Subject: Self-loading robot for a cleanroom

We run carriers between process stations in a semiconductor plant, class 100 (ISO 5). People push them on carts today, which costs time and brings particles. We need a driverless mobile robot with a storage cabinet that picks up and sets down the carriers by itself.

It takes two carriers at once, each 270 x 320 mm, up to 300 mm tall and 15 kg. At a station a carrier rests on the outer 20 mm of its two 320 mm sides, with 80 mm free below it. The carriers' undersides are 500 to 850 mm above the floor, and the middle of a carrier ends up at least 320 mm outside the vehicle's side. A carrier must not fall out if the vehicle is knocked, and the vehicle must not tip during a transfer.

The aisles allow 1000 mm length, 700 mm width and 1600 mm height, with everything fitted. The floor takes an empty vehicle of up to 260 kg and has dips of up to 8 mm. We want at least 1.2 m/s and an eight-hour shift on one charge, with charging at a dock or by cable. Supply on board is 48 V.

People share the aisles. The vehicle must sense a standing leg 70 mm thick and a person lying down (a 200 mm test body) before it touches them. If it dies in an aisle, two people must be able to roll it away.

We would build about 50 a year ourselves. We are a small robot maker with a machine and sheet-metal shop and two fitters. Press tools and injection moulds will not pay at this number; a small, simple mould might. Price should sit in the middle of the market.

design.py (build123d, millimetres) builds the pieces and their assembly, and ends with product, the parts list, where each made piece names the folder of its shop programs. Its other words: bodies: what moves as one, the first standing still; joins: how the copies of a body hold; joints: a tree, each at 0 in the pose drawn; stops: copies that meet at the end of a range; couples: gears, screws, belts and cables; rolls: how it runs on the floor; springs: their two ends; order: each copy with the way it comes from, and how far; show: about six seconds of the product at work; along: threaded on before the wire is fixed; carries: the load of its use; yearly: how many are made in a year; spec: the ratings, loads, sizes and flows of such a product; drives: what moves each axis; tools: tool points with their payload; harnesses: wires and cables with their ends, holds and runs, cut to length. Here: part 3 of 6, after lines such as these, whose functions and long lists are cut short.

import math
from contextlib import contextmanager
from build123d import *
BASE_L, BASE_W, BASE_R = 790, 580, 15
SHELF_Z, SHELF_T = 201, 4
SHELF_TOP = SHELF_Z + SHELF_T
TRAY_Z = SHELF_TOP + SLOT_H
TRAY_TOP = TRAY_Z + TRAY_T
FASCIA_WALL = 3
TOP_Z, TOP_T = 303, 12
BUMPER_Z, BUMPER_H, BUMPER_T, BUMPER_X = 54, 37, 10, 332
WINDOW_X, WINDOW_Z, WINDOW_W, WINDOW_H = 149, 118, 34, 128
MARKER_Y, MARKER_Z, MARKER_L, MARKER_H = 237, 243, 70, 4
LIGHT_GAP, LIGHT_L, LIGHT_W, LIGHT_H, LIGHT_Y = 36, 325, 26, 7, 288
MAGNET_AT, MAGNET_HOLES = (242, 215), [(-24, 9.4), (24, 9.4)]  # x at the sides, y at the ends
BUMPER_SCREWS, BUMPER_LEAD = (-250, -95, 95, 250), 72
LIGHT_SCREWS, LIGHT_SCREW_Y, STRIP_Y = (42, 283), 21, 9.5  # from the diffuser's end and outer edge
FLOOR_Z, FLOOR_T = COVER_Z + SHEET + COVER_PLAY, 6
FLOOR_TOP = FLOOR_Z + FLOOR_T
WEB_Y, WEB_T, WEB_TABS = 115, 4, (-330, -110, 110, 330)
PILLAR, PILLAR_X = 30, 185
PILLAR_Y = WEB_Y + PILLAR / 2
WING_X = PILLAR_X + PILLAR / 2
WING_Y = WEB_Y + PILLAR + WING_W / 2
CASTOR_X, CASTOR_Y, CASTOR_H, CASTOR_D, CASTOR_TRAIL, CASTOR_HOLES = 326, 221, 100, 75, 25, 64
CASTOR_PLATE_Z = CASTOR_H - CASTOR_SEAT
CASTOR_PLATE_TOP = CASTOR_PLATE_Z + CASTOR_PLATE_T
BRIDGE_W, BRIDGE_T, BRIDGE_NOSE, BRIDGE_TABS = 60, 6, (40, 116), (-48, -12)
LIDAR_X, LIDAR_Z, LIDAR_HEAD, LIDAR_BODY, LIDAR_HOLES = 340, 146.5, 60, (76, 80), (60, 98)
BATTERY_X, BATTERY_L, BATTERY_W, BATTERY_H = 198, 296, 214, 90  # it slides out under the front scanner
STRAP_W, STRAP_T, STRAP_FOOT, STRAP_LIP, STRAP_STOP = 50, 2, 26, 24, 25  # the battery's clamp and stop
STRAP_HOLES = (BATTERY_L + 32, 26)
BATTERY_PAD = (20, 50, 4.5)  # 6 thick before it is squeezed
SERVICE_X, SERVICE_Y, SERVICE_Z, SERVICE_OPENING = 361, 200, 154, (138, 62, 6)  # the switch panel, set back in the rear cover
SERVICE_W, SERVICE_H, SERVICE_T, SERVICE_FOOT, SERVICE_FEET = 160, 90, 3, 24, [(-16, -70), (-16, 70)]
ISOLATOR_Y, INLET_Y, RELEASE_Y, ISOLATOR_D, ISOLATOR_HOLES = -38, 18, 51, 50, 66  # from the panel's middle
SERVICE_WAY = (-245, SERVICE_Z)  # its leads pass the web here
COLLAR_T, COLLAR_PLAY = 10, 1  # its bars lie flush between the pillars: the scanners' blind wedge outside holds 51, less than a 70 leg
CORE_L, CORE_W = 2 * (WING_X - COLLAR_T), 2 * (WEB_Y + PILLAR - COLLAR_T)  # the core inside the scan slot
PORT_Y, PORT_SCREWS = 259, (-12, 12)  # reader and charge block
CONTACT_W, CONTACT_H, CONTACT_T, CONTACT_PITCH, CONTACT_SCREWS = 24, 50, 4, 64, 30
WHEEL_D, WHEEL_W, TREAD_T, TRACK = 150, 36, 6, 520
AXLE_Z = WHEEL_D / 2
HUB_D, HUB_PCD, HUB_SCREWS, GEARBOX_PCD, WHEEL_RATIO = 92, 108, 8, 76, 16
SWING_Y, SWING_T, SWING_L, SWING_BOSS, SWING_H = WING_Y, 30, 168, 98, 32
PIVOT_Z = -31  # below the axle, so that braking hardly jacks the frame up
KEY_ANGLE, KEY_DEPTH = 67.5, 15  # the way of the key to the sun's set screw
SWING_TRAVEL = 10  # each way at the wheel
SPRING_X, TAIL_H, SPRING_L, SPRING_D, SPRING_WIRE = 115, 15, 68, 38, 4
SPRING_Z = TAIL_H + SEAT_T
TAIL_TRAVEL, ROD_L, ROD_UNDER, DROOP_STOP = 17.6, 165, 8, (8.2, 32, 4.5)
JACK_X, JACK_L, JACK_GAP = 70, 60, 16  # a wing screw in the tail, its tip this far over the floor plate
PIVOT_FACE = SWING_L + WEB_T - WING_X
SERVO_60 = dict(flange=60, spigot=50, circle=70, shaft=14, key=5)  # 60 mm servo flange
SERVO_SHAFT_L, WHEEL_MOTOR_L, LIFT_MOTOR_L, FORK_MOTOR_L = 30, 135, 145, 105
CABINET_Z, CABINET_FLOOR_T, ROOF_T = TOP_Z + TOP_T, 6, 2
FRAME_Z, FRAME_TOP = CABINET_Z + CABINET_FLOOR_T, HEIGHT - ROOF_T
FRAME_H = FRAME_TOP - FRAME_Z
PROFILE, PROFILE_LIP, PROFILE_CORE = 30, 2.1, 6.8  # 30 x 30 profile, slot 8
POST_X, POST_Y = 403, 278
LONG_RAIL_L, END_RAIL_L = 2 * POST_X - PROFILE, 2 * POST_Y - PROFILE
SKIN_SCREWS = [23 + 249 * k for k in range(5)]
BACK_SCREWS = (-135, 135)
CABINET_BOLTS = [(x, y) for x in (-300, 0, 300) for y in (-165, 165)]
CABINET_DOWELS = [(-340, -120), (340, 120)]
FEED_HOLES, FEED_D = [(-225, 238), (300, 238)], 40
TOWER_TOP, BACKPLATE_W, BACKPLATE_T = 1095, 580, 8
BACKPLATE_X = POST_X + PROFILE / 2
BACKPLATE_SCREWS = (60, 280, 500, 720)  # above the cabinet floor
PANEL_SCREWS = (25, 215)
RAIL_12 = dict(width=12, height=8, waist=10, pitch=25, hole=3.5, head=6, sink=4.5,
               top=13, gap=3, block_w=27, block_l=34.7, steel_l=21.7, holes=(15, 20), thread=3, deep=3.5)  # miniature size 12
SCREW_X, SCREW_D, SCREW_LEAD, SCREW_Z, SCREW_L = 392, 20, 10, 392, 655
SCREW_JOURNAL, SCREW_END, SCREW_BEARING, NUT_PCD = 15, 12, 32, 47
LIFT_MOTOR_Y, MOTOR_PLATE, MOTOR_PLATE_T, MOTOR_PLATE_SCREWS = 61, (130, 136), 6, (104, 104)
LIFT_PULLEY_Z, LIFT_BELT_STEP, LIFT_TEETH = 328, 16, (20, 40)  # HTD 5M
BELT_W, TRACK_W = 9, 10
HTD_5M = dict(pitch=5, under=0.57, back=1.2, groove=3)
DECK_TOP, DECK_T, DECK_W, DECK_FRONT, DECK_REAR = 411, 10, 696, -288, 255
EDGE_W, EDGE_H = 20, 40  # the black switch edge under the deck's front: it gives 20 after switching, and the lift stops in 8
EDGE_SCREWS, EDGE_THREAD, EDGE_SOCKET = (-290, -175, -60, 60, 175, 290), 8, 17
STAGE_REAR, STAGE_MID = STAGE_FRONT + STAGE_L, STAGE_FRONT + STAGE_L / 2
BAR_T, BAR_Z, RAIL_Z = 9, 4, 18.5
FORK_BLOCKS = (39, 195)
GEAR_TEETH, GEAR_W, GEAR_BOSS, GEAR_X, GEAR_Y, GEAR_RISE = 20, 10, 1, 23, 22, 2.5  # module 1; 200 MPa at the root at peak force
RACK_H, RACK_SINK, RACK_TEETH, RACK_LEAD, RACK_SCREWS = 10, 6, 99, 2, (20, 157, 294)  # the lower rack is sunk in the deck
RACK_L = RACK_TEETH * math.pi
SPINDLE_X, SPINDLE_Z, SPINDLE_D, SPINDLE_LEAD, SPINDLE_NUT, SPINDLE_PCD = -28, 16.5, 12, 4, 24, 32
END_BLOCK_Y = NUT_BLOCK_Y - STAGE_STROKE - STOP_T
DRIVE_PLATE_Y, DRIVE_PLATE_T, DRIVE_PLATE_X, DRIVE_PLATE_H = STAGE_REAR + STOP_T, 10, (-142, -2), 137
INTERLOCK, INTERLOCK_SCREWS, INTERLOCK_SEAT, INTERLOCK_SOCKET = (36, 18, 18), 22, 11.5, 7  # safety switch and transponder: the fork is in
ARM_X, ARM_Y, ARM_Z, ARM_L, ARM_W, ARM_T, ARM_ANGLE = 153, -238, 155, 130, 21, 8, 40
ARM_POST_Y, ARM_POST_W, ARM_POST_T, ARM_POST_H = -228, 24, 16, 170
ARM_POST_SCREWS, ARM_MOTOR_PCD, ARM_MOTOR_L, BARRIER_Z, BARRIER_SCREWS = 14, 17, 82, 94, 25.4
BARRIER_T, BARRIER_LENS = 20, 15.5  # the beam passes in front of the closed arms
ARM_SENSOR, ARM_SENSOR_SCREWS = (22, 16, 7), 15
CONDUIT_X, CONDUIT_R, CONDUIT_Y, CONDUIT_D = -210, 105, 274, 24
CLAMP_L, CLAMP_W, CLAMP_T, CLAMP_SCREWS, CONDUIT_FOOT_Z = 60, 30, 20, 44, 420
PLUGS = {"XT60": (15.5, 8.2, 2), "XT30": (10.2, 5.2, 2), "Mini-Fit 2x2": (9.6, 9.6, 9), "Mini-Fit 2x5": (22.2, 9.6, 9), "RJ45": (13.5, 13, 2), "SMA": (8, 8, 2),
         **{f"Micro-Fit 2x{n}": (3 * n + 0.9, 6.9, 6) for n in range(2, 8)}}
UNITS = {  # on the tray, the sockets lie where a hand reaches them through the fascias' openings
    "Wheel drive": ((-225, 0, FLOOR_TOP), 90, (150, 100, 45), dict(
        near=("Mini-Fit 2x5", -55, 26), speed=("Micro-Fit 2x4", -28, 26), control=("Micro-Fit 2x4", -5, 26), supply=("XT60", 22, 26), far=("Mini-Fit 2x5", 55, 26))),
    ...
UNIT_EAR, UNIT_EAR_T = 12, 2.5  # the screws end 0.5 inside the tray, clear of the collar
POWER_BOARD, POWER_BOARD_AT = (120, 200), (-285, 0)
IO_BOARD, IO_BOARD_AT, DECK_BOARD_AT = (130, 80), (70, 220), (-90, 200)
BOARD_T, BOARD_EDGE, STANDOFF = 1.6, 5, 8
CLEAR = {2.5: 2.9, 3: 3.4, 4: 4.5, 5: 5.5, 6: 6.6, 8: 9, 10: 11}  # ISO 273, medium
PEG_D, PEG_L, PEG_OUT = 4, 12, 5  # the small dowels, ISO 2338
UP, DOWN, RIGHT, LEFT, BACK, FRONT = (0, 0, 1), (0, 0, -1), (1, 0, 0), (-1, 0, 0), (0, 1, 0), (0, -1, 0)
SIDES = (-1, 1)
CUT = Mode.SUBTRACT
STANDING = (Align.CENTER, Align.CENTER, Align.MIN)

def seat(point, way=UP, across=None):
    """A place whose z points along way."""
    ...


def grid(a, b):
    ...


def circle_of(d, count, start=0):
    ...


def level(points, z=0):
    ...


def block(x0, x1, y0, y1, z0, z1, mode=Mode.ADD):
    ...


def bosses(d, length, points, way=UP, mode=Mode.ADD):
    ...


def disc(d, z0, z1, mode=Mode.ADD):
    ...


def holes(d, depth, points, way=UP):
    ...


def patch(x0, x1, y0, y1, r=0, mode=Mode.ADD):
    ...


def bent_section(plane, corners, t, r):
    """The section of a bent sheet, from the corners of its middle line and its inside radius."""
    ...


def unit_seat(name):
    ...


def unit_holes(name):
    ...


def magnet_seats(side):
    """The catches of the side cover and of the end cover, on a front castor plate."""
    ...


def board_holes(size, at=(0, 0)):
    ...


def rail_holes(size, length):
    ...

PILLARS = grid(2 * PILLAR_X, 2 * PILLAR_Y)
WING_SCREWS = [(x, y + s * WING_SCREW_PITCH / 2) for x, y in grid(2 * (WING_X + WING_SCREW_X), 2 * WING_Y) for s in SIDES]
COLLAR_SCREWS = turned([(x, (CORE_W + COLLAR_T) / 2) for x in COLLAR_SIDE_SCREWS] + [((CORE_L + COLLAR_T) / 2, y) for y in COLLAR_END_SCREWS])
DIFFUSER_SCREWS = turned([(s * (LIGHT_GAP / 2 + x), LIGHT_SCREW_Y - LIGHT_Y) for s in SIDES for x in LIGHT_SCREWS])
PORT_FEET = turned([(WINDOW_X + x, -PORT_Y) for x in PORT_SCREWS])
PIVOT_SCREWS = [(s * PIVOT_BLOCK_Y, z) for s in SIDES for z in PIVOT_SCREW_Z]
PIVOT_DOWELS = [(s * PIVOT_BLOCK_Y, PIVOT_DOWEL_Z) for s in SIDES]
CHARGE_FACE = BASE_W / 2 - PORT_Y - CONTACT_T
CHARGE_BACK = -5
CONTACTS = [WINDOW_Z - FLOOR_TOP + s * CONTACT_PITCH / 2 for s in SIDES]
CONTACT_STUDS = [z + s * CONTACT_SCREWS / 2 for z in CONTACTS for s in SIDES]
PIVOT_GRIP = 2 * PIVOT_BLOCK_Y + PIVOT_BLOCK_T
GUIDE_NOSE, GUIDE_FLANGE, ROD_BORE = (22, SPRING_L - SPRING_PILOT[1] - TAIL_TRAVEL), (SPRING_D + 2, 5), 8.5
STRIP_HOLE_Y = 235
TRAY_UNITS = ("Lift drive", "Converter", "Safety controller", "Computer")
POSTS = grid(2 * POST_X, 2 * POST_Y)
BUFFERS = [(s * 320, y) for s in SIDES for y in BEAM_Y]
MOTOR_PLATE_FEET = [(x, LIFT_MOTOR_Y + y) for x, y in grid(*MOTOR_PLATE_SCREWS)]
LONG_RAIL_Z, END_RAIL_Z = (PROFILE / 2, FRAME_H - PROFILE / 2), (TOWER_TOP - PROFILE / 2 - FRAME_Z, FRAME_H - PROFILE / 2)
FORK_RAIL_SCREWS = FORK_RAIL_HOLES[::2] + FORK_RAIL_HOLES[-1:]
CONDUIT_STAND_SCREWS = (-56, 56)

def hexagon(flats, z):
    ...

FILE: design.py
def make_edge_trim(opening, t):
    """Lines an opening in a plate that stands on z = 0."""
    w, d, r = opening
    with BuildPart() as trim:
        for lap, z0, z1, mode in ((3, -1, 0, Mode.ADD), (0, 0, t, Mode.ADD), (3, t, t + 1, Mode.ADD), (-1, -1, t + 1, CUT)):
            with BuildSketch(Plane.XY.offset(z0)):
                RectangleRounded(w + 2 * lap, d + 2 * lap, r + lap)
            extrude(amount=z1 - z0, mode=mode)
    return trim.part


def make_thumb_screw():
    """DIN 464, M6 x 8"""
    with BuildPart() as screw:
        disc(6, -8, 0)
        disc(12, 0, 10)
        disc(24, 10, 15)
    return screw.part


WING_SPAN, WING_H, WING_T, WING_LOBE, WING_BOSS = 39, 20, 4, 6.5, (16, 12.5, 10)


def make_wing_screw():
    """DIN 316, M8"""
    foot, top, high = WING_BOSS
    with BuildPart() as screw:
        Cone(foot / 2, top / 2, high, align=STANDING)
        with BuildSketch(Plane.YZ):
            for s in SIDES:
                lobe = Vector(s * (WING_SPAN / 2 - WING_LOBE), WING_H - WING_LOBE)
                with Locations(lobe):
                    Circle(WING_LOBE)
                SlotCenterPoint((lobe + Vector(s * top / 3, high / 2)) / 2, lobe, 0.7 * high)
        extrude(amount=WING_T / 2, both=True)
        disc(8, -JACK_L, 0)
        chamfer(screw.edges().group_by(Axis.Z)[0], 0.75)
    return screw.part


def make_knurled_nut():
    with BuildPart() as nut:
        disc(20, 0, 2)
        disc(30, 2, 8)
        disc(8, 0, 8, CUT)
    return nut.part


MAGNET_EAR = 3


def make_magnetic_catch():
    """The faces of its poles lie on y = 0; the slots set them against the cover."""
    with BuildPart() as catch:
        block(-30, 30, 0.8, 18, 0, MAGNET_EAR)
        block(-17.5, 17.5, 0.8, 18, 0, 17)
        for z in (3, 12.5):
            block(-15.5, 15.5, 0, 0.8, z, z + 1.5)
        with BuildSketch():
            with Locations(*MAGNET_HOLES):
                SlotOverall(6, 3.5, rotation=90)
        extrude(amount=MAGNET_EAR, mode=CUT)
    return catch.part


def make_battery_pad():
    with BuildPart() as pad:
        Box(*BATTERY_PAD, align=STANDING)
    return pad.part


MOUNT_H = 5


def make_tie_mount():
    with BuildPart() as mount:
        Box(19, 19, 2, align=STANDING)
        Box(9, 9, MOUNT_H, align=STANDING)
        block(-2.5, 2.5, -5, 5, 2, 3.6, CUT)
    return mount.part


# ================================================================ bought drive parts
OUTLET_H, OUTLET = 13, (22, 44)  # the height of a servo's cable outlet, and its ends from the rear


def make_servo(size, length):
    """Servo with brake and encoder: flange face on z = 0, cable outlet toward +y."""
    a, corners = size["flange"], circle_of(size["circle"], 4, 45)
    with BuildPart() as motor:
        with BuildSketch() as face:
            Rectangle(a, a)
            chamfer(face.vertices(), a / 30)
        extrude(amount=-7)
        with BuildSketch(Plane.XY.offset(-7)) as stack:
            Rectangle(a, a)
            chamfer(stack.vertices(), 0.3 * a)
        extrude(amount=27 - length)
        disc(a - 6, -length, 20 - length)  # encoder cap
        disc(size["spigot"] - 0.03, 0, 2.5)
        block(-8, 8, 0, a / 2 + OUTLET_H, OUTLET[0] - length, OUTLET[1] - length)
        disc(size["shaft"] + 0.1, 25 - length, 2.5, CUT)
        holes(CLEAR[5] if a == 60 else 4, 7, level(corners), DOWN)
    return motor.part


def key_height(size):
    return size["shaft"] / 2 + 0.4 * size["key"]


def make_servo_shaft(size, length):
    """With its DIN 6885 key toward +x."""
    with BuildPart() as shaft:
        disc(size["shaft"], 25.1 - length, SERVO_SHAFT_L)
        chamfer(shaft.edges().sort_by(Axis.Z)[-1], 0.5)
        block(0, key_height(size), -size["key"] / 2, size["key"] / 2, 9, SERVO_SHAFT_L - 2)
    return shaft.part


def keyed_bore(size, z0, z1):
    disc(size["shaft"], z0, z1, CUT)
    block(0, key_height(size) + 0.2, -size["key"] / 2, size["key"] / 2, z0, z1, CUT)


HUB_FACE = TRACK / 2 - WHEEL_W / 2 - SWING_Y - SWING_T / 2  # the gearbox's sizes count from the arm's outer face


def make_gearbox_carrier():
    with BuildPart() as carrier:
        disc(SERVO_60["spigot"] - 0.03, -24, 0)
        disc(92, 0, 8)
        disc(86, 8, 14)
        disc(72, 14, 44)
        disc(28.1, -24, 10, CUT)
        disc(12.1, 10, 44, CUT)
        holes(8, 12, level(circle_of(GEARBOX_PCD, 4)))
        for s in SIDES:
            holes(CLEAR[5], 30, [(0, 0, -KEY_DEPTH)], tuple(Vector(RIGHT).rotate(Axis.Z, s * KEY_ANGLE)))
    return carrier.part


def make_gearbox_sun():
    with BuildPart() as sun:
        disc(28, -23, 9.9)
        disc(12, 9.9, 44)
        keyed_bore(SERVO_60, -23, 1)
        holes(4, 14, [(0, 0, -KEY_DEPTH)], RIGHT)
    return sun.part


def make_gearbox_hub():
    with BuildPart() as hub:
        disc(120, 8.5, HUB_FACE)
        disc(HUB_D - 0.04, HUB_FACE, HUB_FACE + WHEEL_W - 2)
        chamfer(hub.edges().sort_by(Axis.Z)[-1], 1)
        disc(86.6, 8.5, 14.5, CUT)
        disc(72.1, 14.5, 44.1, CUT)
        holes(5, HUB_FACE - 8.5, level(circle_of(HUB_PCD, HUB_SCREWS), 8.5))
    return hub.part


CASTOR_AXLE = (-CASTOR_TRAIL, 0, CASTOR_D / 2 - CASTOR_H)


def make_castor_top():
    with BuildPart() as top:
        with BuildSketch():
            RectangleRounded(82, 82, 8)
        extrude(amount=-4)
        disc(52, -9, -4)
        disc(14, -18.1, -9)  # king pin
        disc(22, -20.5, -18.1)
        holes(CLEAR[8], 4, level(grid(CASTOR_HOLES, CASTOR_HOLES)), DOWN)
    return top.part


def make_castor_fork():
    x, _, z = CASTOR_AXLE
    with BuildPart() as fork:
        with BuildSketch(Plane.XZ):
            Polygon((-24, -14), (x - 11, z), (x + 7, z - 8), (24, -22), (24, -14), align=None)
            with Locations((x, z)):
                Circle(11.5)
        extrude(amount=19.5, both=True)
        block(-60, 60, -16, 16, -CASTOR_H, -18, CUT)
        disc(56, -14, -9.1)
        disc(14.1, -18, -9, CUT)
        bosses(10, 32, [(x, -16, z)], BACK)
        for s in SIDES:
            bosses(15, 3, [(x, s * 19.5, z)], (0, s, 0))
    return fork.part


def make_castor_wheel():
    x, _, z = CASTOR_AXLE
    with BuildPart() as wheel:
        bosses(CASTOR_D, 28, [(x, -14, z)], BACK)
        fillet(wheel.edges().filter_by(GeomType.CIRCLE), 4)
        for s in SIDES:
            holes(54, 3, [(x, s * 14, z)], (0, -s, 0))
        bosses(22, 31.6, [(x, -15.8, z)], BACK)
        holes(10.1, 32, [(x, -16, z)], BACK)
    return wheel.part


def rail_section(size, play=0):
    w, n, h = size["width"] / 2 + play, size["waist"] / 2 + play, size["height"]
    half = [(w, 0), (w, 0.45 * h), (n, 0.58 * h), (n, 0.68 * h), (w, 0.8 * h), (w, h + play)]
    with BuildSketch(Plane.YZ) as section:
        Polygon(*half, *[(-y, z) for y, z in half[::-1]], align=None)
    return section.sketch


def make_guide_rail(size, length):
    with BuildPart() as rail:
        extrude(rail_section(size), amount=length / 2, both=True)
        with Locations(*[(x, 0, size["height"]) for x in rail_holes(size, length)]):
            CounterBoreHole(size["hole"] / 2, size["head"] / 2, size["sink"])
    return rail.part


def make_guide_block(size):
    w, steel, whole = size["block_w"] / 2, size["steel_l"] / 2, size["block_l"] / 2
    with BuildPart() as carriage:
        block(-steel, steel, -w, w, size["gap"], size["top"])
        block(-whole, whole, 0.5 - w, w - 0.5, size["gap"], size["top"] - 0.6)  # end caps and wipers
        extrude(rail_section(size, 0.08), amount=whole, both=True, mode=CUT)
        holes(size["thread"], size["deep"], level(grid(*size["holes"]), size["top"]), DOWN)
    return carriage.part


SCREW_FLAT, SPINDLE_FLAT = 5, 2.5  # from the axis to the flats under the pulleys' set screws


def make_lift_screw():
    """The shoulder on the fixed bearings lies on z = 0."""
    with BuildPart() as screw:
        disc(SCREW_D, 0, SCREW_L)
        disc(SCREW_JOURNAL, -32, SCREW_L + 11)
        disc(SCREW_END, LIFT_PULLEY_Z - SCREW_Z, -32)
        ends = screw.edges().filter_by(GeomType.CIRCLE).sort_by(Axis.Z)
        chamfer([ends[0], ends[-1]], 0.5)
        block(SCREW_FLAT, 8, -6, 6, LIFT_PULLEY_Z - SCREW_Z, -34, CUT)
    return screw.part


def make_ball_nut(screw, body, length, flange, flats, circle, hole):
    """Flange from z = 0 to 10, with its flats toward y; the body stands above."""
    with BuildPart() as nut:
        disc(flange, 0, 10)
        Box(flange, flats, 10, align=STANDING, mode=Mode.INTERSECT)
        disc(body - 0.03, 10, length)
        chamfer(nut.edges().sort_by(Axis.Z)[-1], 0.8)
        disc(screw + 0.3, 0, length, CUT)
        holes(hole, 10, level(circle_of(circle, 4, 45) + circle_of(circle, 2)))  # DIN 69051, six holes
    return nut.part

SPINDLE_Y = DRIVE_PLATE_Y + DRIVE_PLATE_T - 7
SPINDLE_L = SPINDLE_Y - END_BLOCK_Y + 1


def make_fork_screw():
    """The shoulder on the fixed bearing lies on z = 0, the drive end above."""
    with BuildPart() as screw:
        disc(SPINDLE_D, -SPINDLE_L, 0)
        disc(8.005, -SPINDLE_L - 9, -SPINDLE_L)  # 8 k5, for the floating bearing
        disc(8, 0, 11.5)
        disc(6, 11.5, 31)
        ends = screw.edges().filter_by(GeomType.CIRCLE).sort_by(Axis.Z)
        chamfer([ends[0], ends[-1]], 0.4)
        block(SPINDLE_FLAT, 4, -3, 3, 12, 31, CUT)
    return screw.part


def pitch_radius(form, teeth):
    return teeth * form["pitch"] / (2 * math.pi)


def pulley_teeth(form, teeth, z):
    r = pitch_radius(form, teeth) - form["under"]
    with BuildSketch(Plane.XY.offset(z)) as sketch:
        Circle(r)
        with PolarLocations(r - 0.2 * form["groove"], teeth, start_angle=180 / teeth):
            Circle(form["groove"] / 2, mode=CUT)
    return sketch.sketch


def make_pulley(form, teeth, hub, hub_l, bore):
    """Flange, teeth, flange and hub from z = 0 up; an M4 set screw comes from +x. bore is a diameter, or a servo's keyed shaft."""
    flange, top = 2 * pitch_radius(form, teeth) + 4, TRACK_W + 2 + hub_l
    with BuildPart() as pulley:
        extrude(pulley_teeth(form, teeth, 1), amount=TRACK_W)
        bosses(flange, 1, [(0, 0, 0), (0, 0, TRACK_W + 1)])
        disc(hub, TRACK_W + 2, top)
        if isinstance(bore, dict):
            keyed_bore(bore, 0, top)
        else:
            disc(bore, 0, top, CUT)
        holes(4, hub / 2, [(0, 0, top - hub_l / 2)], RIGHT)
    return pulley.part


def make_twin_pulley():
    flange, top = 2 * pitch_radius(HTD_5M, LIFT_TEETH[0]) + 4, LIFT_BELT_STEP + TRACK_W + 2
    with BuildPart() as pulley:
        extrude(pulley_teeth(HTD_5M, LIFT_TEETH[0], 1), amount=top - 2)
        bosses(flange, 1, [(0, 0, 0), (0, 0, top - 1)])
        disc(flange, TRACK_W + 1, LIFT_BELT_STEP + 1)
        keyed_bore(SERVO_60, 0, top)
        holes(4, flange / 2, [(0, 0, top / 2)], RIGHT)
    return pulley.part


IDLER_H = LIFT_BELT_STEP + TRACK_W + 3


def make_idler_stud():
    with BuildPart() as stud:
        disc(8, -MOTOR_PLATE_T, 0)
        disc(14, 0, IDLER_H)
        with BuildSketch(Plane.XY.offset(0.9)):
            Circle(7)
            Circle(5, mode=CUT)
        extrude(amount=IDLER_H - 4.8, mode=CUT)
        extrude(hexagon(5, IDLER_H), amount=-3, mode=CUT)
    return stud.part


def make_idler_pulley():
    """Wide enough for the upper and for the lower belt."""
    with BuildPart() as pulley:
        extrude(pulley_teeth(HTD_5M, LIFT_TEETH[0], 2), amount=IDLER_H - 3)
        bosses(2 * pitch_radius(HTD_5M, LIFT_TEETH[0]) + 4, 1, [(0, 0, 1), (0, 0, IDLER_H - 1)])
        disc(10.1, 1, IDLER_H, CUT)
        disc(15, IDLER_H - 4, IDLER_H, CUT)
    return pulley.part


def make_belt(form, pulleys):
    """Round pulleys (x, y, teeth), listed anticlockwise; without its teeth"""
    wheels = [(Vector(x, y), pitch_radius(form, teeth)) for x, y, teeth in pulleys]
    leaves = [math.atan2((b - a).Y, (b - a).X) - math.acos((ra - rb) / (b - a).length) for (a, ra), (b, rb) in zip(wheels, wheels[1:] + wheels[:1])]
    with BuildPart() as belt:
        with BuildSketch():
            for rise, mode in ((form["back"], Mode.ADD), (-form["under"], CUT)):
                with BuildLine():
                    wraps = []
                    for k, (centre, r) in enumerate(wheels):
                        angles = [leaves[k - 1] + share * ((leaves[k] - leaves[k - 1]) % math.tau) for share in (0, 0.5, 1)]
                        wraps.append(ThreePointArc(*[centre + Vector(math.cos(a), math.sin(a)) * (r + rise) for a in angles]))
                    for k, wrap in enumerate(wraps):
                        Line(wraps[k - 1] @ 1, wrap @ 0)
                make_face(mode=mode)
        extrude(amount=BELT_W / 2, both=True)
    return belt.part


def make_gear():
    """Module 1, 20 degrees, 0.1 of backlash; a tooth points along +x."""
    r = GEAR_TEETH / 2
    base = r * math.cos(math.radians(20))

    def involute(radius):
        a = math.acos(min(base / radius, 1))
        return math.tan(a) - a

    flank = [(q, (math.pi / 2 - 0.1) / (2 * r) + involute(r) - involute(q)) for q in (r - 1.25, r - 0.6, r + 0.2, r + 1)]
    tooth = [(q, -a) for q, a in flank] + flank[::-1]
    turns = [2 * math.pi * k / GEAR_TEETH for k in range(GEAR_TEETH)]
    with BuildPart() as gear:
        with BuildSketch():
            Polygon(*[(q * math.cos(t + a), q * math.sin(t + a)) for t in turns for q, a in tooth], align=None)
        extrude(amount=GEAR_W / 2, both=True)
        disc(13, -GEAR_W / 2 - GEAR_BOSS, 0)  # the flange of its bush
        disc(8.03, -GEAR_W, GEAR_W, CUT)
    return gear.part


def make_rack():
    """Module 1, along y from 0, with a gap at each whole pitch; its back lies on z = 0."""
    slope, gap = math.tan(math.radians(20)), math.pi / 4 + 0.05
    root, tip = gap - 1.25 * slope, gap + slope
    tooth = [(root, RACK_H - 2.25), (tip, RACK_H), (math.pi - tip, RACK_H), (math.pi - root, RACK_H - 2.25)]
    with BuildPart() as rack:
        with BuildSketch(Plane.YZ):
            teeth = [(k * math.pi + y, z) for k in range(RACK_TEETH) for y, z in tooth]
            Polygon((0, 0), (RACK_L, 0), (RACK_L, RACK_H - 2.25), *teeth[::-1], (0, RACK_H - 2.25), align=None)
        extrude(amount=GEAR_W / 2, both=True)
        holes(4, 6.8, [(0, y, 0) for y in RACK_SCREWS])
    return rack.part


def make_arm_motor():
    with BuildPart() as motor:
        disc(22, -36, 0)
        disc(21, -70, -36)
        disc(22, -ARM_MOTOR_L, -70)
        disc(11.9, 0, 2)
        disc(6.05, -12, 2, CUT)
        block(-4.6, 4.6, -2.3, 2.3, -ARM_MOTOR_L, 3.2 - ARM_MOTOR_L, CUT)  # JST GH socket, 6 ways
        holes(2.5, 5, [(0, s * ARM_MOTOR_PCD / 2, 0) for s in SIDES], DOWN)
    return motor.part


def make_arm_shaft():
    out = ARM_POST_Y + ARM_POST_T - ARM_Y
    with BuildPart() as shaft:
        disc(5.98, -11.9, out)
        block(-3, 3, 2.5, 3, out - ARM_T, out, CUT)
    return shaft.part


def make_conduit_flange():
    """Flange of the corrugated conduit that rolls with the lift."""
    with BuildPart() as end:
        with BuildSketch():
            RectangleRounded(CLAMP_L - 4, CLAMP_W, 8)
        extrude(amount=6)
        disc(CLAMP_W - 1, 6, CLAMP_T)
        disc(CONDUIT_D, 0, CLAMP_T, CUT)
        holes(CLEAR[4], 6, [(s * CLAMP_SCREWS / 2, 0, 0) for s in SIDES])
    return end.part


# ================================================================ bought electrics
def make_unit(name):
    """A boxed controller on two ears, with cooling ribs, and sockets toward -y."""
    _, _, (w, d, h), sockets = UNITS[name]
    with BuildPart() as unit:
        Box(w, d, h, align=STANDING)
        chamfer(unit.edges().filter_by(Axis.Y).group_by(Axis.Z)[-1], 2)
        with Locations((0, 0, h)):
            with GridLocations(12, 0, int(w // 12) - 1, 1):
                Box(6, d, 8, mode=CUT)
        Box(w + 2 * UNIT_EAR, d, UNIT_EAR_T, align=STANDING)
        holes(CLEAR[4], UNIT_EAR_T, level(unit_holes(name)))
        for plug, x, z in sockets.values():
            wide, high, deep = PLUGS[plug]
            with Locations((x, -d / 2, z)):
                Box(wide + 0.4, 2 * deep + 0.4, high + 0.4, mode=CUT)
    return unit.part


BATTERY_SOCKETS = {"XT60": (BATTERY_L / 2, -82, 55), "XT30": (BATTERY_L / 2, -82, 76), "Micro-Fit 2x2": (BATTERY_L / 2, 88, 65)}
ISOLATOR_STUD, ISOLATOR_DEPTH, SWITCH_DEPTH = 13, 24, 32


def make_battery():
    with BuildPart() as battery:
        Box(BATTERY_L, BATTERY_W, BATTERY_H, align=STANDING)
        fillet(battery.edges(), 4)
        with BuildSketch(Plane.XY.offset(48)):  # the handle
            with Locations((BATTERY_L / 2, 0)):
                RectangleRounded(80, 116, 12)
                RectangleRounded(64, 100, 4, mode=CUT)
        extrude(amount=12)
        for plug, at in BATTERY_SOCKETS.items():
            wide, high, deep = PLUGS[plug]
            with Locations(at):
                Box(2 * deep + 0.4, wide + 0.4, high + 0.4, mode=CUT)
    return battery.part


def make_isolator():
    """Its flange lies on z = 0, with the knob above and the terminals below."""
    with BuildPart() as switch:
        with BuildSketch():
            RectangleRounded(ISOLATOR_HOLES + 12, ISOLATOR_D + 8, 8)
        extrude(amount=4)
        disc(ISOLATOR_D, -ISOLATOR_DEPTH, 0)
        bosses(6, 10, [(0, s * ISOLATOR_STUD, -ISOLATOR_DEPTH) for s in SIDES], DOWN)
        disc(46, 4, 14)
        block(-22, 22, -5, 5, 14, 32)
        holes(CLEAR[4], 4, [(s * ISOLATOR_HOLES / 2, 0, 0) for s in SIDES])
    return switch.part


def panel_barrel(bezel, high):
    """For a 22 mm hole in a panel whose face lies on z = 0."""
    disc(bezel, 0, high)
    disc(22, -16, 0)
    disc(19, -SWITCH_DEPTH, -16)


def make_charging_socket():
    with BuildPart() as inlet:
        panel_barrel(27, 3)
        holes(2.5, 12, level(circle_of(8, 3), 3), DOWN)
    return inlet.part


def make_brake_release():
    """With its key in."""
    with BuildPart() as switch:
        panel_barrel(29, 8)
        block(-1, 1, -10, 10, 8, 30)
    return switch.part


def make_lidar():
    """Looks along +x; its two sockets are at the back."""
    neck, top = SHELF_Z - 4 - LIDAR_Z, TRAY_Z - 2 - LIDAR_Z
    with BuildPart() as lidar:
        Box(*LIDAR_BODY, neck, align=STANDING)
        fillet(lidar.edges().filter_by(Axis.Z), 8)
        Box(LIDAR_BODY[0], LIDAR_HOLES[1] + 14, 6, align=STANDING)
        disc(LIDAR_HEAD, neck, neck + 9)
        with Locations((0, 0, neck + 9)):
            Cone(LIDAR_HEAD / 2 - 6, LIDAR_HEAD / 2 - 1, top - neck - 12, align=STANDING)
        disc(LIDAR_HEAD, top - 3, top)
        holes(CLEAR[5], 6, level(grid(*LIDAR_HOLES)))
    return lidar.part


def make_reader():
    """Looks along -y through the side window."""
    with BuildPart() as reader:
        block(-20, 20, -21, 8, 0, 125)
        fillet(reader.edges().filter_by(Axis.Z), 3)
        bosses(20, 3, [(0, -21, z) for z in CONTACTS], FRONT)
        holes(5, 16, [(x, 0, 0) for x in PORT_SCREWS])
    return reader.part


def make_bumper():
    """Switch edge on its carrier, bent round the corners; x = 0 lies on the cover."""
    m, end = BUMPER_T / 2, BUMPER_X - BASE_L / 2
    side = BASE_W / 2 + m
    with BuildPart() as bumper:
        extrude(bent_section(Plane.XY, [(end, -side), (m, -side), (m, side), (end, side)], BUMPER_T, BASE_R), amount=BUMPER_H / 2, both=True)
        rims = [e for e in bumper.edges().filter_by(Plane.XY) if all(v.X > BUMPER_T - 0.1 or abs(v.Y) > side for v in e.vertices())]
        chamfer(rims, 4)
        holes(4, 7.5, [(0, y, 0) for y in BUMPER_SCREWS], RIGHT)
        bosses(8, 4, [(0, BUMPER_LEAD, 0)], LEFT)
    return bumper.part


def make_switch_edge():
    """A hollow rubber profile on its carrier, which hangs under z = 0; its socket stands up through the deck."""
    with BuildPart() as edge:
        with BuildSketch(Plane.YZ) as section:
            patch(-EDGE_W / 2, EDGE_W / 2, -EDGE_H, 0)
            fillet(section.vertices().group_by(Axis.Y)[0], 8)
        extrude(amount=DECK_W / 2, both=True)
        disc(8, 0, EDGE_SOCKET)
        holes(4, EDGE_THREAD, [(x, 0, 0) for x in EDGE_SCREWS], DOWN)
    return edge.part


def interlock_case():
    feet = [(s * INTERLOCK_SCREWS / 2, 0) for s in SIDES]
    with BuildSketch() as plan:
        RectangleRounded(*INTERLOCK[:2], 2)
    extrude(plan.sketch, amount=INTERLOCK[2])
    holes(CLEAR[4], INTERLOCK[2], level(feet))
    holes(8, INTERLOCK[2], level(feet, INTERLOCK_SEAT))


def make_fork_switch():
    """Looks along +z; its socket is toward +y."""
    with BuildPart() as switch:
        interlock_case()
        bosses(8, INTERLOCK_SOCKET, [(0, INTERLOCK[1] / 2, INTERLOCK[2] / 2)], BACK)
    return switch.part


def make_transponder():
    with BuildPart() as transponder:
        interlock_case()
    return transponder.part


def make_light_strip():
    """LED tape with its feed in the middle, which passes down through the shelf."""
    feed = LIGHT_Y - STRIP_Y - STRIP_HOLE_Y
    with BuildPart() as strip:
        Box(2 * LIGHT_L + LIGHT_GAP - 6, 10, 2, align=STANDING)
        block(-13, 13, -8, feed + 13, 0, 5)
        bosses(10, 5, [(0, feed, 0)], DOWN)
    return strip.part


def make_marker_light():
    """z = 0 lies on the panel's inside."""
    with BuildPart() as light:
        Box(MARKER_L, MARKER_H, FASCIA_WALL + 0.5, align=STANDING)
        block(-MARKER_L / 2 - 2, MARKER_L / 2 + 2, -5, 5, -7, 0)
    return light.part


def make_button():
    with BuildPart() as button:
        disc(25, 0, 2.2)
        chamfer(button.edges().sort_by(Axis.Z)[-1], 1)
        disc(19.4, 1.4, 2.2, CUT)
        disc(17, 1.4, 2.5)
        disc(22, -16, 0)
        disc(18, -30, -16)
    return button.part


SENSOR_L, BARRIER_SOCKET = 22, 18


def make_barrier():
    with BuildPart() as sensor:
        Box(18, 33, BARRIER_T, align=STANDING)
        disc(8, -BARRIER_SOCKET, 0)
        holes(CLEAR[3], BARRIER_T, [(0, s * BARRIER_SCREWS / 2, 0) for s in SIDES])
        for s in SIDES:
            holes(7, 1, [(s * 9, 0, BARRIER_LENS)], (-s, 0, 0))
    return sensor.part


def make_arm_sensor():
    """Looks along -y, and sees the arm when it stands open."""
    with BuildPart() as sensor:
        Box(*ARM_SENSOR, align=STANDING)
        fillet(sensor.edges().filter_by(Axis.Z), 2)
        holes(CLEAR[3], ARM_SENSOR[2], [(s * ARM_SENSOR_SCREWS / 2, 0, 0) for s in SIDES])
    return sensor.part


def roof_stud():
    """M16 x 1.5, through the roof."""
    disc(16, -14, 0)


def make_handover_unit():
    with BuildPart() as unit:
        block(-60, 60, -26, 26, 5, 50)
        fillet(unit.edges().filter_by(Axis.Y), 12)
        block(-48, 48, -20, 80, 0, 5)  # its foot reaches out behind
        bosses(26, 5, [(s * 35, -26, 27) for s in SIDES], FRONT)
        holes(18, 3, [(s * 35, -31, 27) for s in SIDES], BACK)
        roof_stud()
    return unit.part


def make_sounder():
    with BuildPart() as sounder:
        disc(80, 0, 14)
        fillet(sounder.edges().sort_by(Axis.Z)[-1], 5)
        holes(4, 2, level(circle_of(36, 8), 14), DOWN)
        roof_stud()
    return sounder.part


STOP_BOX_H = 48


def make_stop_box():
    with BuildPart() as box:
        Cone(34, 24, STOP_BOX_H, align=STANDING)
        fillet(box.edges().sort_by(Axis.Z)[-1], 3)
        roof_stud()
    return box.part


def make_stop_head():
    with BuildPart() as head:
        disc(40, 14, 27)
        fillet(head.edges().sort_by(Axis.Z)[-1], 7)
        disc(26, 0, 14)
    return head.part


def make_aerial():
    with BuildPart() as aerial:
        Cone(35, 32, 55, align=STANDING)
        fillet(aerial.edges().sort_by(Axis.Z)[-1], 14)
        roof_stud()
    return aerial.part


# ================================================================ where each copy goes, and in what order
PLACES, BODIES, JOINS, ORDER, JOINTS, COUPLES, DRIVES, SPRINGS, STOPS, WHEELS = {}, {"frame": []}, [], [], [], [], [], [], [], []
FRAMES, BENCHES, CATCHES = [Location()], [ORDER], {}


@contextmanager
def frame(location):
    """Places and directions count from this location."""
    FRAMES.append(FRAMES[-1] * location)
    yield
    FRAMES.pop()


def point(p):
    return [round(v, 3) for v in (FRAMES[-1] * Pos(*p)).position]


def direction(way):
    return [round(a - b, 3) for a, b in zip(point(way), point((0, 0, 0)))]


def place(piece, location=Location(), body="frame"):
    PLACES.setdefault(piece, []).append(FRAMES[-1] * location)
    BODIES.setdefault(body, []).append(name := f"{piece}-{len(PLACES[piece])}")
    return name


def step(names, way=UP, travel=250, **words):
    BENCHES[-1].append({"put": names, **(words or {"from": direction(way), "travel": travel})})
    return names


def put(piece, location=Location(), body="frame", way=UP, travel=250, join=None, **words):
    name = step([place(piece, location, body)], way, travel, **words)[0]
    if join:
        JOINS.extend([name, other, join[0]] for other in join[1:])
    return name


def fasten(piece, points, way=UP, body="frame", travel=50):
    """Screws that go into metal get medium thread locker, set screws included."""
    return step([place(piece, seat(p, way), body) for p in points], way, travel)


@contextmanager
def group(name, way=UP, travel=250, **words):
    """What is built aside, and then put in as one."""
    BENCHES.append([])
    yield
    steps = BENCHES.pop()
    BENCHES[-1].append({"group": name, "steps": steps})
    step(["@" + name], way, travel, **words)


def joint(name, kind, on, at, axis, span=None, moves=None, **words):
    JOINTS.append({"name": name, "type": kind, "on": on, "moves": moves or name, "at": point(at), "axis": direction(axis), **({"range": span} if span else {}), **words})


def couple(follows, drive, between, **words):
    COUPLES.append({"follows": follows, "drive": drive, "between": between, **words})


def bearing(name, location, still, turning, way):
    return step([place(name + " outer ring", location, still), place(name + " inner ring", location, turning)], way, 40)


def set_screw(reach, z, body):
    """An M4 x 6 from +x, whose tip bears at reach from the axis."""
    fasten("Set screw M4x6", [(reach + 6, 0, z)], RIGHT, body, 15)


def fit_unit(name, body="frame"):
    with frame(unit_seat(name)):
        put(name, body=body)
        fasten("Button screw M4x6", level(unit_holes(name), UNIT_EAR_T), body=body)


def fit_trim(piece, location, body="frame"):
    put(piece, location, body, in_place="wound")  # a strip that is pushed onto the edge, all the way round


def fit_board(piece, size, at, z, body="frame"):
    fasten("Standoff", level(board_holes(size, at), z), body=body)
    put(piece, Pos(*at, z + STANDOFF), body)
    fasten("Button screw M3x6", level(board_holes(size, at), z + STANDOFF + BOARD_T), body=body)


def weld_chassis():
    """MIG fillets throughout; the webs are stitched from outside, clear of the battery."""
    floor = put("Floor plate", Pos(0, 0, FLOOR_Z))
    with group("spine"):
        webs = {-1: put("Web", Pos(0, WEB_T / 2 - WEB_Y, FLOOR_TOP))}
        bridges = [put("Lidar bridge", Rot(0, 0, turn) * Pos(LIDAR_X, 0, LIDAR_Z - BRIDGE_T), way=BACK, join=("weld", webs[-1])) for turn in (0, 180)]
        webs[1] = put("Web", Pos(0, WEB_Y - WEB_T / 2, FLOOR_TOP), way=BACK, join=("weld", *bridges))
    JOINS.extend([web, floor, "weld"] for web in webs.values())
    for sx in SIDES:
        for sy in SIDES:
            pillar = put("Pillar", Pos(sx * PILLAR_X, sy * PILLAR_Y, FLOOR_Z), travel=300, join=("weld", floor, webs[sy]))
            wing = put("Wing" if sx > 0 else "Pivot wing", seat((sx * WING_X, sy * WING_Y, FLOOR_TOP), UP, (sx, 0, 0)), travel=300, join=("weld", floor, pillar))
            put("Castor plate" if sx == sy else "Castor plate mirrored", seat((0, 0, CASTOR_PLATE_Z), UP, (sx, 0, 0)), way=(sx, 0, 0), join=("weld", wing, webs[sy]))


def fit_castors():
    for k, (x, y) in enumerate(grid(2 * CASTOR_X, 2 * CASTOR_Y), 1):
        swivel, wheel = f"castor swivel {k}", f"castor wheel {k}"
        with frame(Pos(x, y, CASTOR_H)):
            parts = step([place("Castor top"), place("Castor fork", body=swivel), place("Castor wheel", body=wheel)], DOWN, 120)
            fasten("Button screw M8x12", level(grid(CASTOR_HOLES, CASTOR_HOLES), -4), DOWN, travel=110)
            joint(swivel, "hinge", "frame", (0, 0, -14), UP)
            joint(wheel, "hinge", swivel, CASTOR_AXLE, BACK)
        WHEELS.append([wheel, parts[2]])


def fit_wheel_module(s, side):
    swing, wheel, rotor = f"{side} swing arm", f"{side} wheel", f"{side} rotor"
    out, inward, face = (0, s, 0), (0, -s, 0), s * SWING_T / 2
    keyed = Rot(0, 0, -s * KEY_ANGLE)
    with frame(Pos(0, s * SWING_Y, AXLE_Z)):
        floor, pivot = FLOOR_TOP - AXLE_Z, (-SWING_L, 0, PIVOT_Z)
        with group(f"{side} module", path=[[PEG_OUT + 2, 0, 0], [0, 0, 300]]):
            arm = put("Swing arm", body=swing)
            with frame(Pos(*pivot)):
                for k in SIDES:
                    put("Pivot bush", seat((0, k * SWING_T / 2, 0), (0, k, 0)), swing, (0, k, 0), 30, ("press", arm))
                clevis = put("Pivot block", way=LEFT)
                JOINS.extend([pin, clevis, "press"] for pin in fasten("Small dowel", [(PIVOT_FACE + PEG_L - PEG_OUT, y, z) for y, z in PIVOT_DOWELS], LEFT))
                put("Pivot pin", seat((0, s * PIVOT_GRIP / 2, 0), out), way=out, travel=120)
                put("Circlip", seat((0, -s * (PIVOT_GRIP / 2 + 0.25), 0), inward), in_place="opened")
            with frame(seat((0, face, 0), out)):
                _, sun, hub = step([place("Hub gearbox carrier", body=swing), place("Hub gearbox sun", keyed, rotor), place("Hub gearbox drum", body=wheel)])
                fasten("Button screw M8x40", level(circle_of(GEARBOX_PCD, 4), -SWING_T), DOWN, swing)
                with group(f"{side} wheel ring"):
                    ring = put("Wheel ring", Pos(0, 0, HUB_FACE), wheel)
                    tread = put("Tread", Pos(0, 0, HUB_FACE), wheel, join=("overmould", ring))
                fasten("Cap screw M5x30", level(circle_of(HUB_PCD, HUB_SCREWS), HUB_FACE + WHEEL_W - 13), UP, wheel)
        fasten("Button screw M8x16", [(-WING_X, y, PIVOT_Z + z) for y, z in PIVOT_SCREWS], LEFT)
        with frame(seat((0, -face, 0), out)):
            motor = [place("Wheel motor", Rot(0, 0, 90), swing), place("Wheel motor shaft", keyed, rotor)]
            step(motor, path=[direction((0, 0, -SERVO_SHAFT_L - 6)), [0, 0, -140]])
            for x, y in circle_of(SERVO_60["circle"], 4, 45):
                put("Cap screw M5x16", seat((x, y, -7), DOWN), swing, path=[direction((0, 0, -20)), direction((0, 12 * y, 0))])
            with frame(keyed):
                fasten("Set screw M4x4", [(key_height(SERVO_60) + 4, 0, KEY_DEPTH)], RIGHT, rotor)
        put("Nut M8", Pos(SPRING_X, 0, floor), way=out)
        droop = put("Droop stop", Pos(SPRING_X, 0, floor + 6.8), way=out)
        put("Spring rod", Pos(SPRING_X, 0, FLOOR_Z - AXLE_Z - ROD_UNDER + ROD_L))
        fasten("Nut M8", [(SPRING_X, 0, floor - FLOOR_T)], DOWN)
        cup = put("Spring seat", Pos(SPRING_X, 0, TAIL_H), swing)
        spring = put("Wheel spring", Pos(SPRING_X, 0, SPRING_Z))
        guide = put("Spring guide", Pos(SPRING_X, 0, SPRING_Z + SPRING_L))
        put("Preload nut", Pos(SPRING_X, 0, SPRING_Z + SPRING_L + GUIDE_FLANGE[1]))
        # Without power: take the side covers off and run both wing screws down. They lift the braked wheels by 5, and the robot rolls on its castors.
        put("Jack nut", Pos(JACK_X, 0, TAIL_H), swing)
        put("Jack screw", Pos(JACK_X, 0, floor + JACK_GAP + JACK_L), swing)
        angle = round(math.degrees(math.asin(SWING_TRAVEL / SWING_L)), 1)
        joint(swing, "hinge", "frame", pivot, FRONT, [-angle, angle])  # it droops only into a dip of the floor
        joint(wheel, "hinge", swing, (0, s * (TRACK / 2 - SWING_Y), 0), BACK)
        joint(rotor, "hinge", swing, (0, 0, 0), BACK)
        SPRINGS.append({"copy": spring, "from": [swing, point((SPRING_X, 0, SPRING_Z))], "to": ["frame", point((SPRING_X, 0, SPRING_Z + SPRING_L))]})
    STOPS.extend([{"joint": swing, "at": angle, "between": [cup, guide]}, {"joint": swing, "at": -angle, "between": [arm, droop]}])
    couple(rotor, wheel, [sun, hub], ratio=-WHEEL_RATIO, unit=True)
    # The drive's stop ramp and the spring brakes give 21 N m a wheel, 560 N in all. That asks a friction of 0.39 forward and 0.49 in reverse; the castors stay down.
    DRIVES.append({"joint": wheel, "by": motor, "rated": 13.7, "peak": 41, "speed": 1125, "brake": True})  # 0.95 N m at 3000 rpm, 16:1, 90%
    WHEELS.append([wheel, tread])


def fit_battery():
    with frame(Pos(BATTERY_X, 0, FLOOR_TOP)):
        with frame(Rot(0, 0, 180)):
            with group("battery clamp"):
                clamp = put("Battery clamp")
                put("Battery pad", Pos((BATTERY_L + BATTERY_PAD[0]) / 2 - STRAP_LIP, 0, BATTERY_H), way=LEFT, join=("glue", clamp))
            fasten("Button screw M6x8", level(grid(*STRAP_HOLES)[2:], STRAP_T))
        put("Battery pad", Pos(LIDAR_X - BATTERY_X - BATTERY_PAD[0], 0, BATTERY_H), way=DOWN, travel=30, join=("glue", "Lidar bridge-1"))
        put("Battery", way=RIGHT, travel=360)
        put("Battery stop", way=RIGHT, travel=80)
        step([place("Thumb screw", Pos(x, y, STRAP_T)) for x, y in grid(*STRAP_HOLES)[2:]], path=[[0, 0, 12], [80, 0, 0]])


def fit_service_panel():
    put("Feed bush", seat((SERVICE_WAY[0], WEB_T - WEB_Y, SERVICE_WAY[1]), BACK), way=BACK, travel=40, join=("press", "Web-1"))
    with frame(Rot(0, 0, 180) * Pos(SERVICE_X, SERVICE_Y)):
        put("Service panel", Pos(0, 0, CASTOR_PLATE_TOP))
        fasten("Cap screw M5x8", level(SERVICE_FEET, CASTOR_PLATE_TOP + SERVICE_T))
        for piece, y in (("Isolator", ISOLATOR_Y), ("Charging socket", INLET_Y), ("Brake release", RELEASE_Y)):
            put(piece, seat((0, y, SERVICE_Z), RIGHT), way=RIGHT)
        fasten("Button screw M4x8", [(4, ISOLATOR_Y + s * ISOLATOR_HOLES / 2, SERVICE_Z) for s in SIDES], RIGHT)
        fasten("Button nut", [(-SERVICE_T, y, SERVICE_Z) for y in (INLET_Y, RELEASE_Y)], LEFT)


def fit_lower_body():
    fit_battery()
    fit_unit("Wheel drive")
    for turn in (0, 180):
        with frame(Rot(0, 0, turn) * Pos(LIDAR_X, 0, LIDAR_Z)):
            put("Lidar")
            fasten("Cap screw M5x12", level(grid(*LIDAR_HOLES), 6))
        for catch in magnet_seats(-1) + magnet_seats(1):
            with frame(Rot(0, 0, turn) * Pos(0, 0, CASTOR_PLATE_TOP) * catch):
                CATCHES.setdefault(tuple(direction(FRONT)), []).append(put("Magnetic catch"))
                fasten("Button screw M3x10", level(MAGNET_HOLES, MAGNET_EAR))
    fit_service_panel()
    put("Docking reader", Pos(WINDOW_X, -PORT_Y, FLOOR_TOP))
    with frame(Pos(-WINDOW_X, PORT_Y, FLOOR_TOP)), group("charge block"):
        put("Charge block")
        for n, z in enumerate(CONTACTS):
            with group(f"contact {n + 1}", BACK, 60):
                put("Charge contact", seat((0, CHARGE_FACE, z), BACK))
                fasten("Contact stud", [(0, CHARGE_FACE + CONTACT_T, stud) for stud in CONTACT_STUDS[2 * n:2 * n + 2]], BACK, travel=60)
                fasten("Nut M4", [(0, CHARGE_FACE, stud) for stud in CONTACT_STUDS[2 * n:2 * n + 2]], FRONT)  # metal on metal
        fasten("Wide washer M4", [(0, CHARGE_BACK, z) for z in CONTACT_STUDS], FRONT)
        fasten("Nut M4", [(0, CHARGE_BACK - 1, z) for z in CONTACT_STUDS], FRONT)
    fasten("Cap screw M5x20", level(PORT_FEET, FLOOR_Z), DOWN)


def fit_upper_body():
    with group("shelf"):
        shelf = put("Shelf", Pos(0, 0, SHELF_Z))
        stick_mounts(shelf)
    fasten("Button screw M4x8", level(WING_SCREWS, SHELF_TOP))
    for turn in (0, 180):
        with frame(Rot(0, 0, turn) * Pos(0, 0, SHELF_TOP)):
            put("Light strip", Pos(0, STRIP_Y - LIGHT_Y), join=("glue", shelf))  # self-adhesive
            for x in (-LIGHT_GAP / 2 - LIGHT_L, LIGHT_GAP / 2):
                put("Diffuser", Pos(x, -LIGHT_Y))
            put("Collar side", Pos(0, (CORE_W + COLLAR_T) / 2))
            put("Collar end", Pos((CORE_L + COLLAR_T) / 2, 0) * Rot(0, 0, 90))
    fasten("Button screw M3x10", level(DIFFUSER_SCREWS, SHELF_TOP + LIGHT_H))
    with group("tray"):
        stick_mounts(put("Tray", Pos(0, 0, TRAY_Z)))
        fit_trim("Well trim", Pos(0, 0, TRAY_Z))
    fasten("Button screw M4x35", level(COLLAR_SCREWS, TRAY_TOP))
    for name in TRAY_UNITS:
        fit_unit(name)
    fit_board("Power board", POWER_BOARD, POWER_BOARD_AT, TRAY_TOP)
    fit_board("IO board", IO_BOARD, IO_BOARD_AT, TRAY_TOP)


def hammer_nuts(size, points, face, along, travel):
    """Slid along a slot to where screws enter the profile's face."""
    spots = [Vector(*p) - Vector(*face) * PROFILE_LIP for p in points]
    step([place(f"Hammer nut M{size}", seat(p, face, along)) for p in spots], along, travel)


def fit_frame_rail(name, piece, length, at, along, nuts=()):
    """The heads of its two end screws slide down the posts' slots."""
    with frame(seat(at, UP, along)), group(name, UP, FRAME_TOP - at[2] + 40):
        put(piece, seat((0, 0, 0), RIGHT))
        for size, face, spots in nuts:
            hammer_nuts(size, [Vector(x, 0, 0) + Vector(*face) * (PROFILE / 2) for x in spots], face, RIGHT, length + 20)
        for s in SIDES:
            fasten("Button screw M8x20", [(s * (length / 2 + PROFILE_LIP), 0, 0)], (s, 0, 0))

def fit_cabinet_floor():
    with group("top plate"):
        top = put("Top plate", Pos(0, 0, TOP_Z))
        stick_mounts(top)
    fasten("Button screw M10x25", level(PILLARS, CABINET_Z - 6))
    for x, y in CABINET_DOWELS:
        put("Dowel", Pos(x, y, FRAME_Z - 16), join=("press", top))
    with group("cabinet floor"):
        floor = put("Cabinet floor", Pos(0, 0, CABINET_Z))
        for x, y in FEED_HOLES:
            put("Feed bush", Pos(x, y, FRAME_Z), join=("press", floor))
        step([place("Post", Pos(x, y, FRAME_Z)) for x, y in POSTS])
        fasten("Sunk screw M8x16", level(POSTS, CABINET_Z), DOWN)
    fasten("Cap screw M10x20", level(CABINET_BOLTS, FRAME_Z))
    fasten("Deck buffer", level(BUFFERS, FRAME_Z))
    for sx, sy in grid(2, 2):
        outer, side = (sx * BACKPLATE_X, sy * POST_Y), (sx * POST_X, sy * (POST_Y + PROFILE / 2))
        hammer_nuts(6, [(*outer, FRAME_Z + z) for z in BACKPLATE_SCREWS], (sx, 0, 0), UP, FRAME_H)
        hammer_nuts(4, [(*outer, TOWER_TOP + z) for z in PANEL_SCREWS], (sx, 0, 0), UP, FRAME_H)
        hammer_nuts(4, [(*side, FRAME_Z + z) for z in SKIN_SCREWS], (0, sy, 0), UP, FRAME_H)
    z = FRAME_Z + LONG_RAIL_Z[0]
    fit_frame_rail("front sill", "Long rail", LONG_RAIL_L, (0, -POST_Y, z), RIGHT)
    fit_frame_rail("rear sill", "Long rail", LONG_RAIL_L, (0, POST_Y, z), RIGHT, [(4, BACK, BACK_SCREWS), (4, UP, [CONDUIT_X + x for x in CONDUIT_STAND_SCREWS])])
    with frame(Pos(0, LIFT_MOTOR_Y, FRAME_Z)), group("lift motor", UP, 1250):
        put("Lift motor plate")
        motor = step([place("Lift motor", Rot(0, 0, 90)), place("Lift motor shaft", body="lift rotor")], DOWN, 60)
        fasten("Cap screw M5x12", level(circle_of(SERVO_60["circle"], 4, 45), -7), DOWN)
        with frame(Pos(0, 0, LIFT_PULLEY_Z - FRAME_Z)):
            put("Twin pulley", body="lift rotor")
            set_screw(key_height(SERVO_60), (LIFT_BELT_STEP + TRACK_W + 2) / 2, "lift rotor")
        joint("lift rotor", "hinge", "frame", (0, 0, 0), UP)
    fasten("Cap screw M5x12", level(MOTOR_PLATE_FEET, FRAME_Z + MOTOR_PLATE_T))
    DRIVES.append({"joint": "lift", "by": motor, "rated": 1350, "peak": 4000, "speed": 100, "brake": True})  # 1.27 N m, 2:1, 10 mm lead, 85%


def fit_fork_rail(s, face, still, moving):
    """A miniature rail on a bar's outer face, with its two blocks."""
    way, x = (s, 0, 0), s * face
    put("Fork rail", seat((x, STAGE_MID, RAIL_Z), way), still, way, 30)
    fasten("Cap screw M3x10", [(x + s * (RAIL_12["height"] - RAIL_12["sink"]), y, RAIL_Z) for y in FORK_RAIL_SCREWS], way, still, 30)
    for y in FORK_BLOCKS:
        put("Fork rail block", seat((x, y, RAIL_Z), way), moving, BACK)


def from_below(feet):
    fasten("Cap screw M4x20", level(feet, -DECK_T), DOWN, "deck")
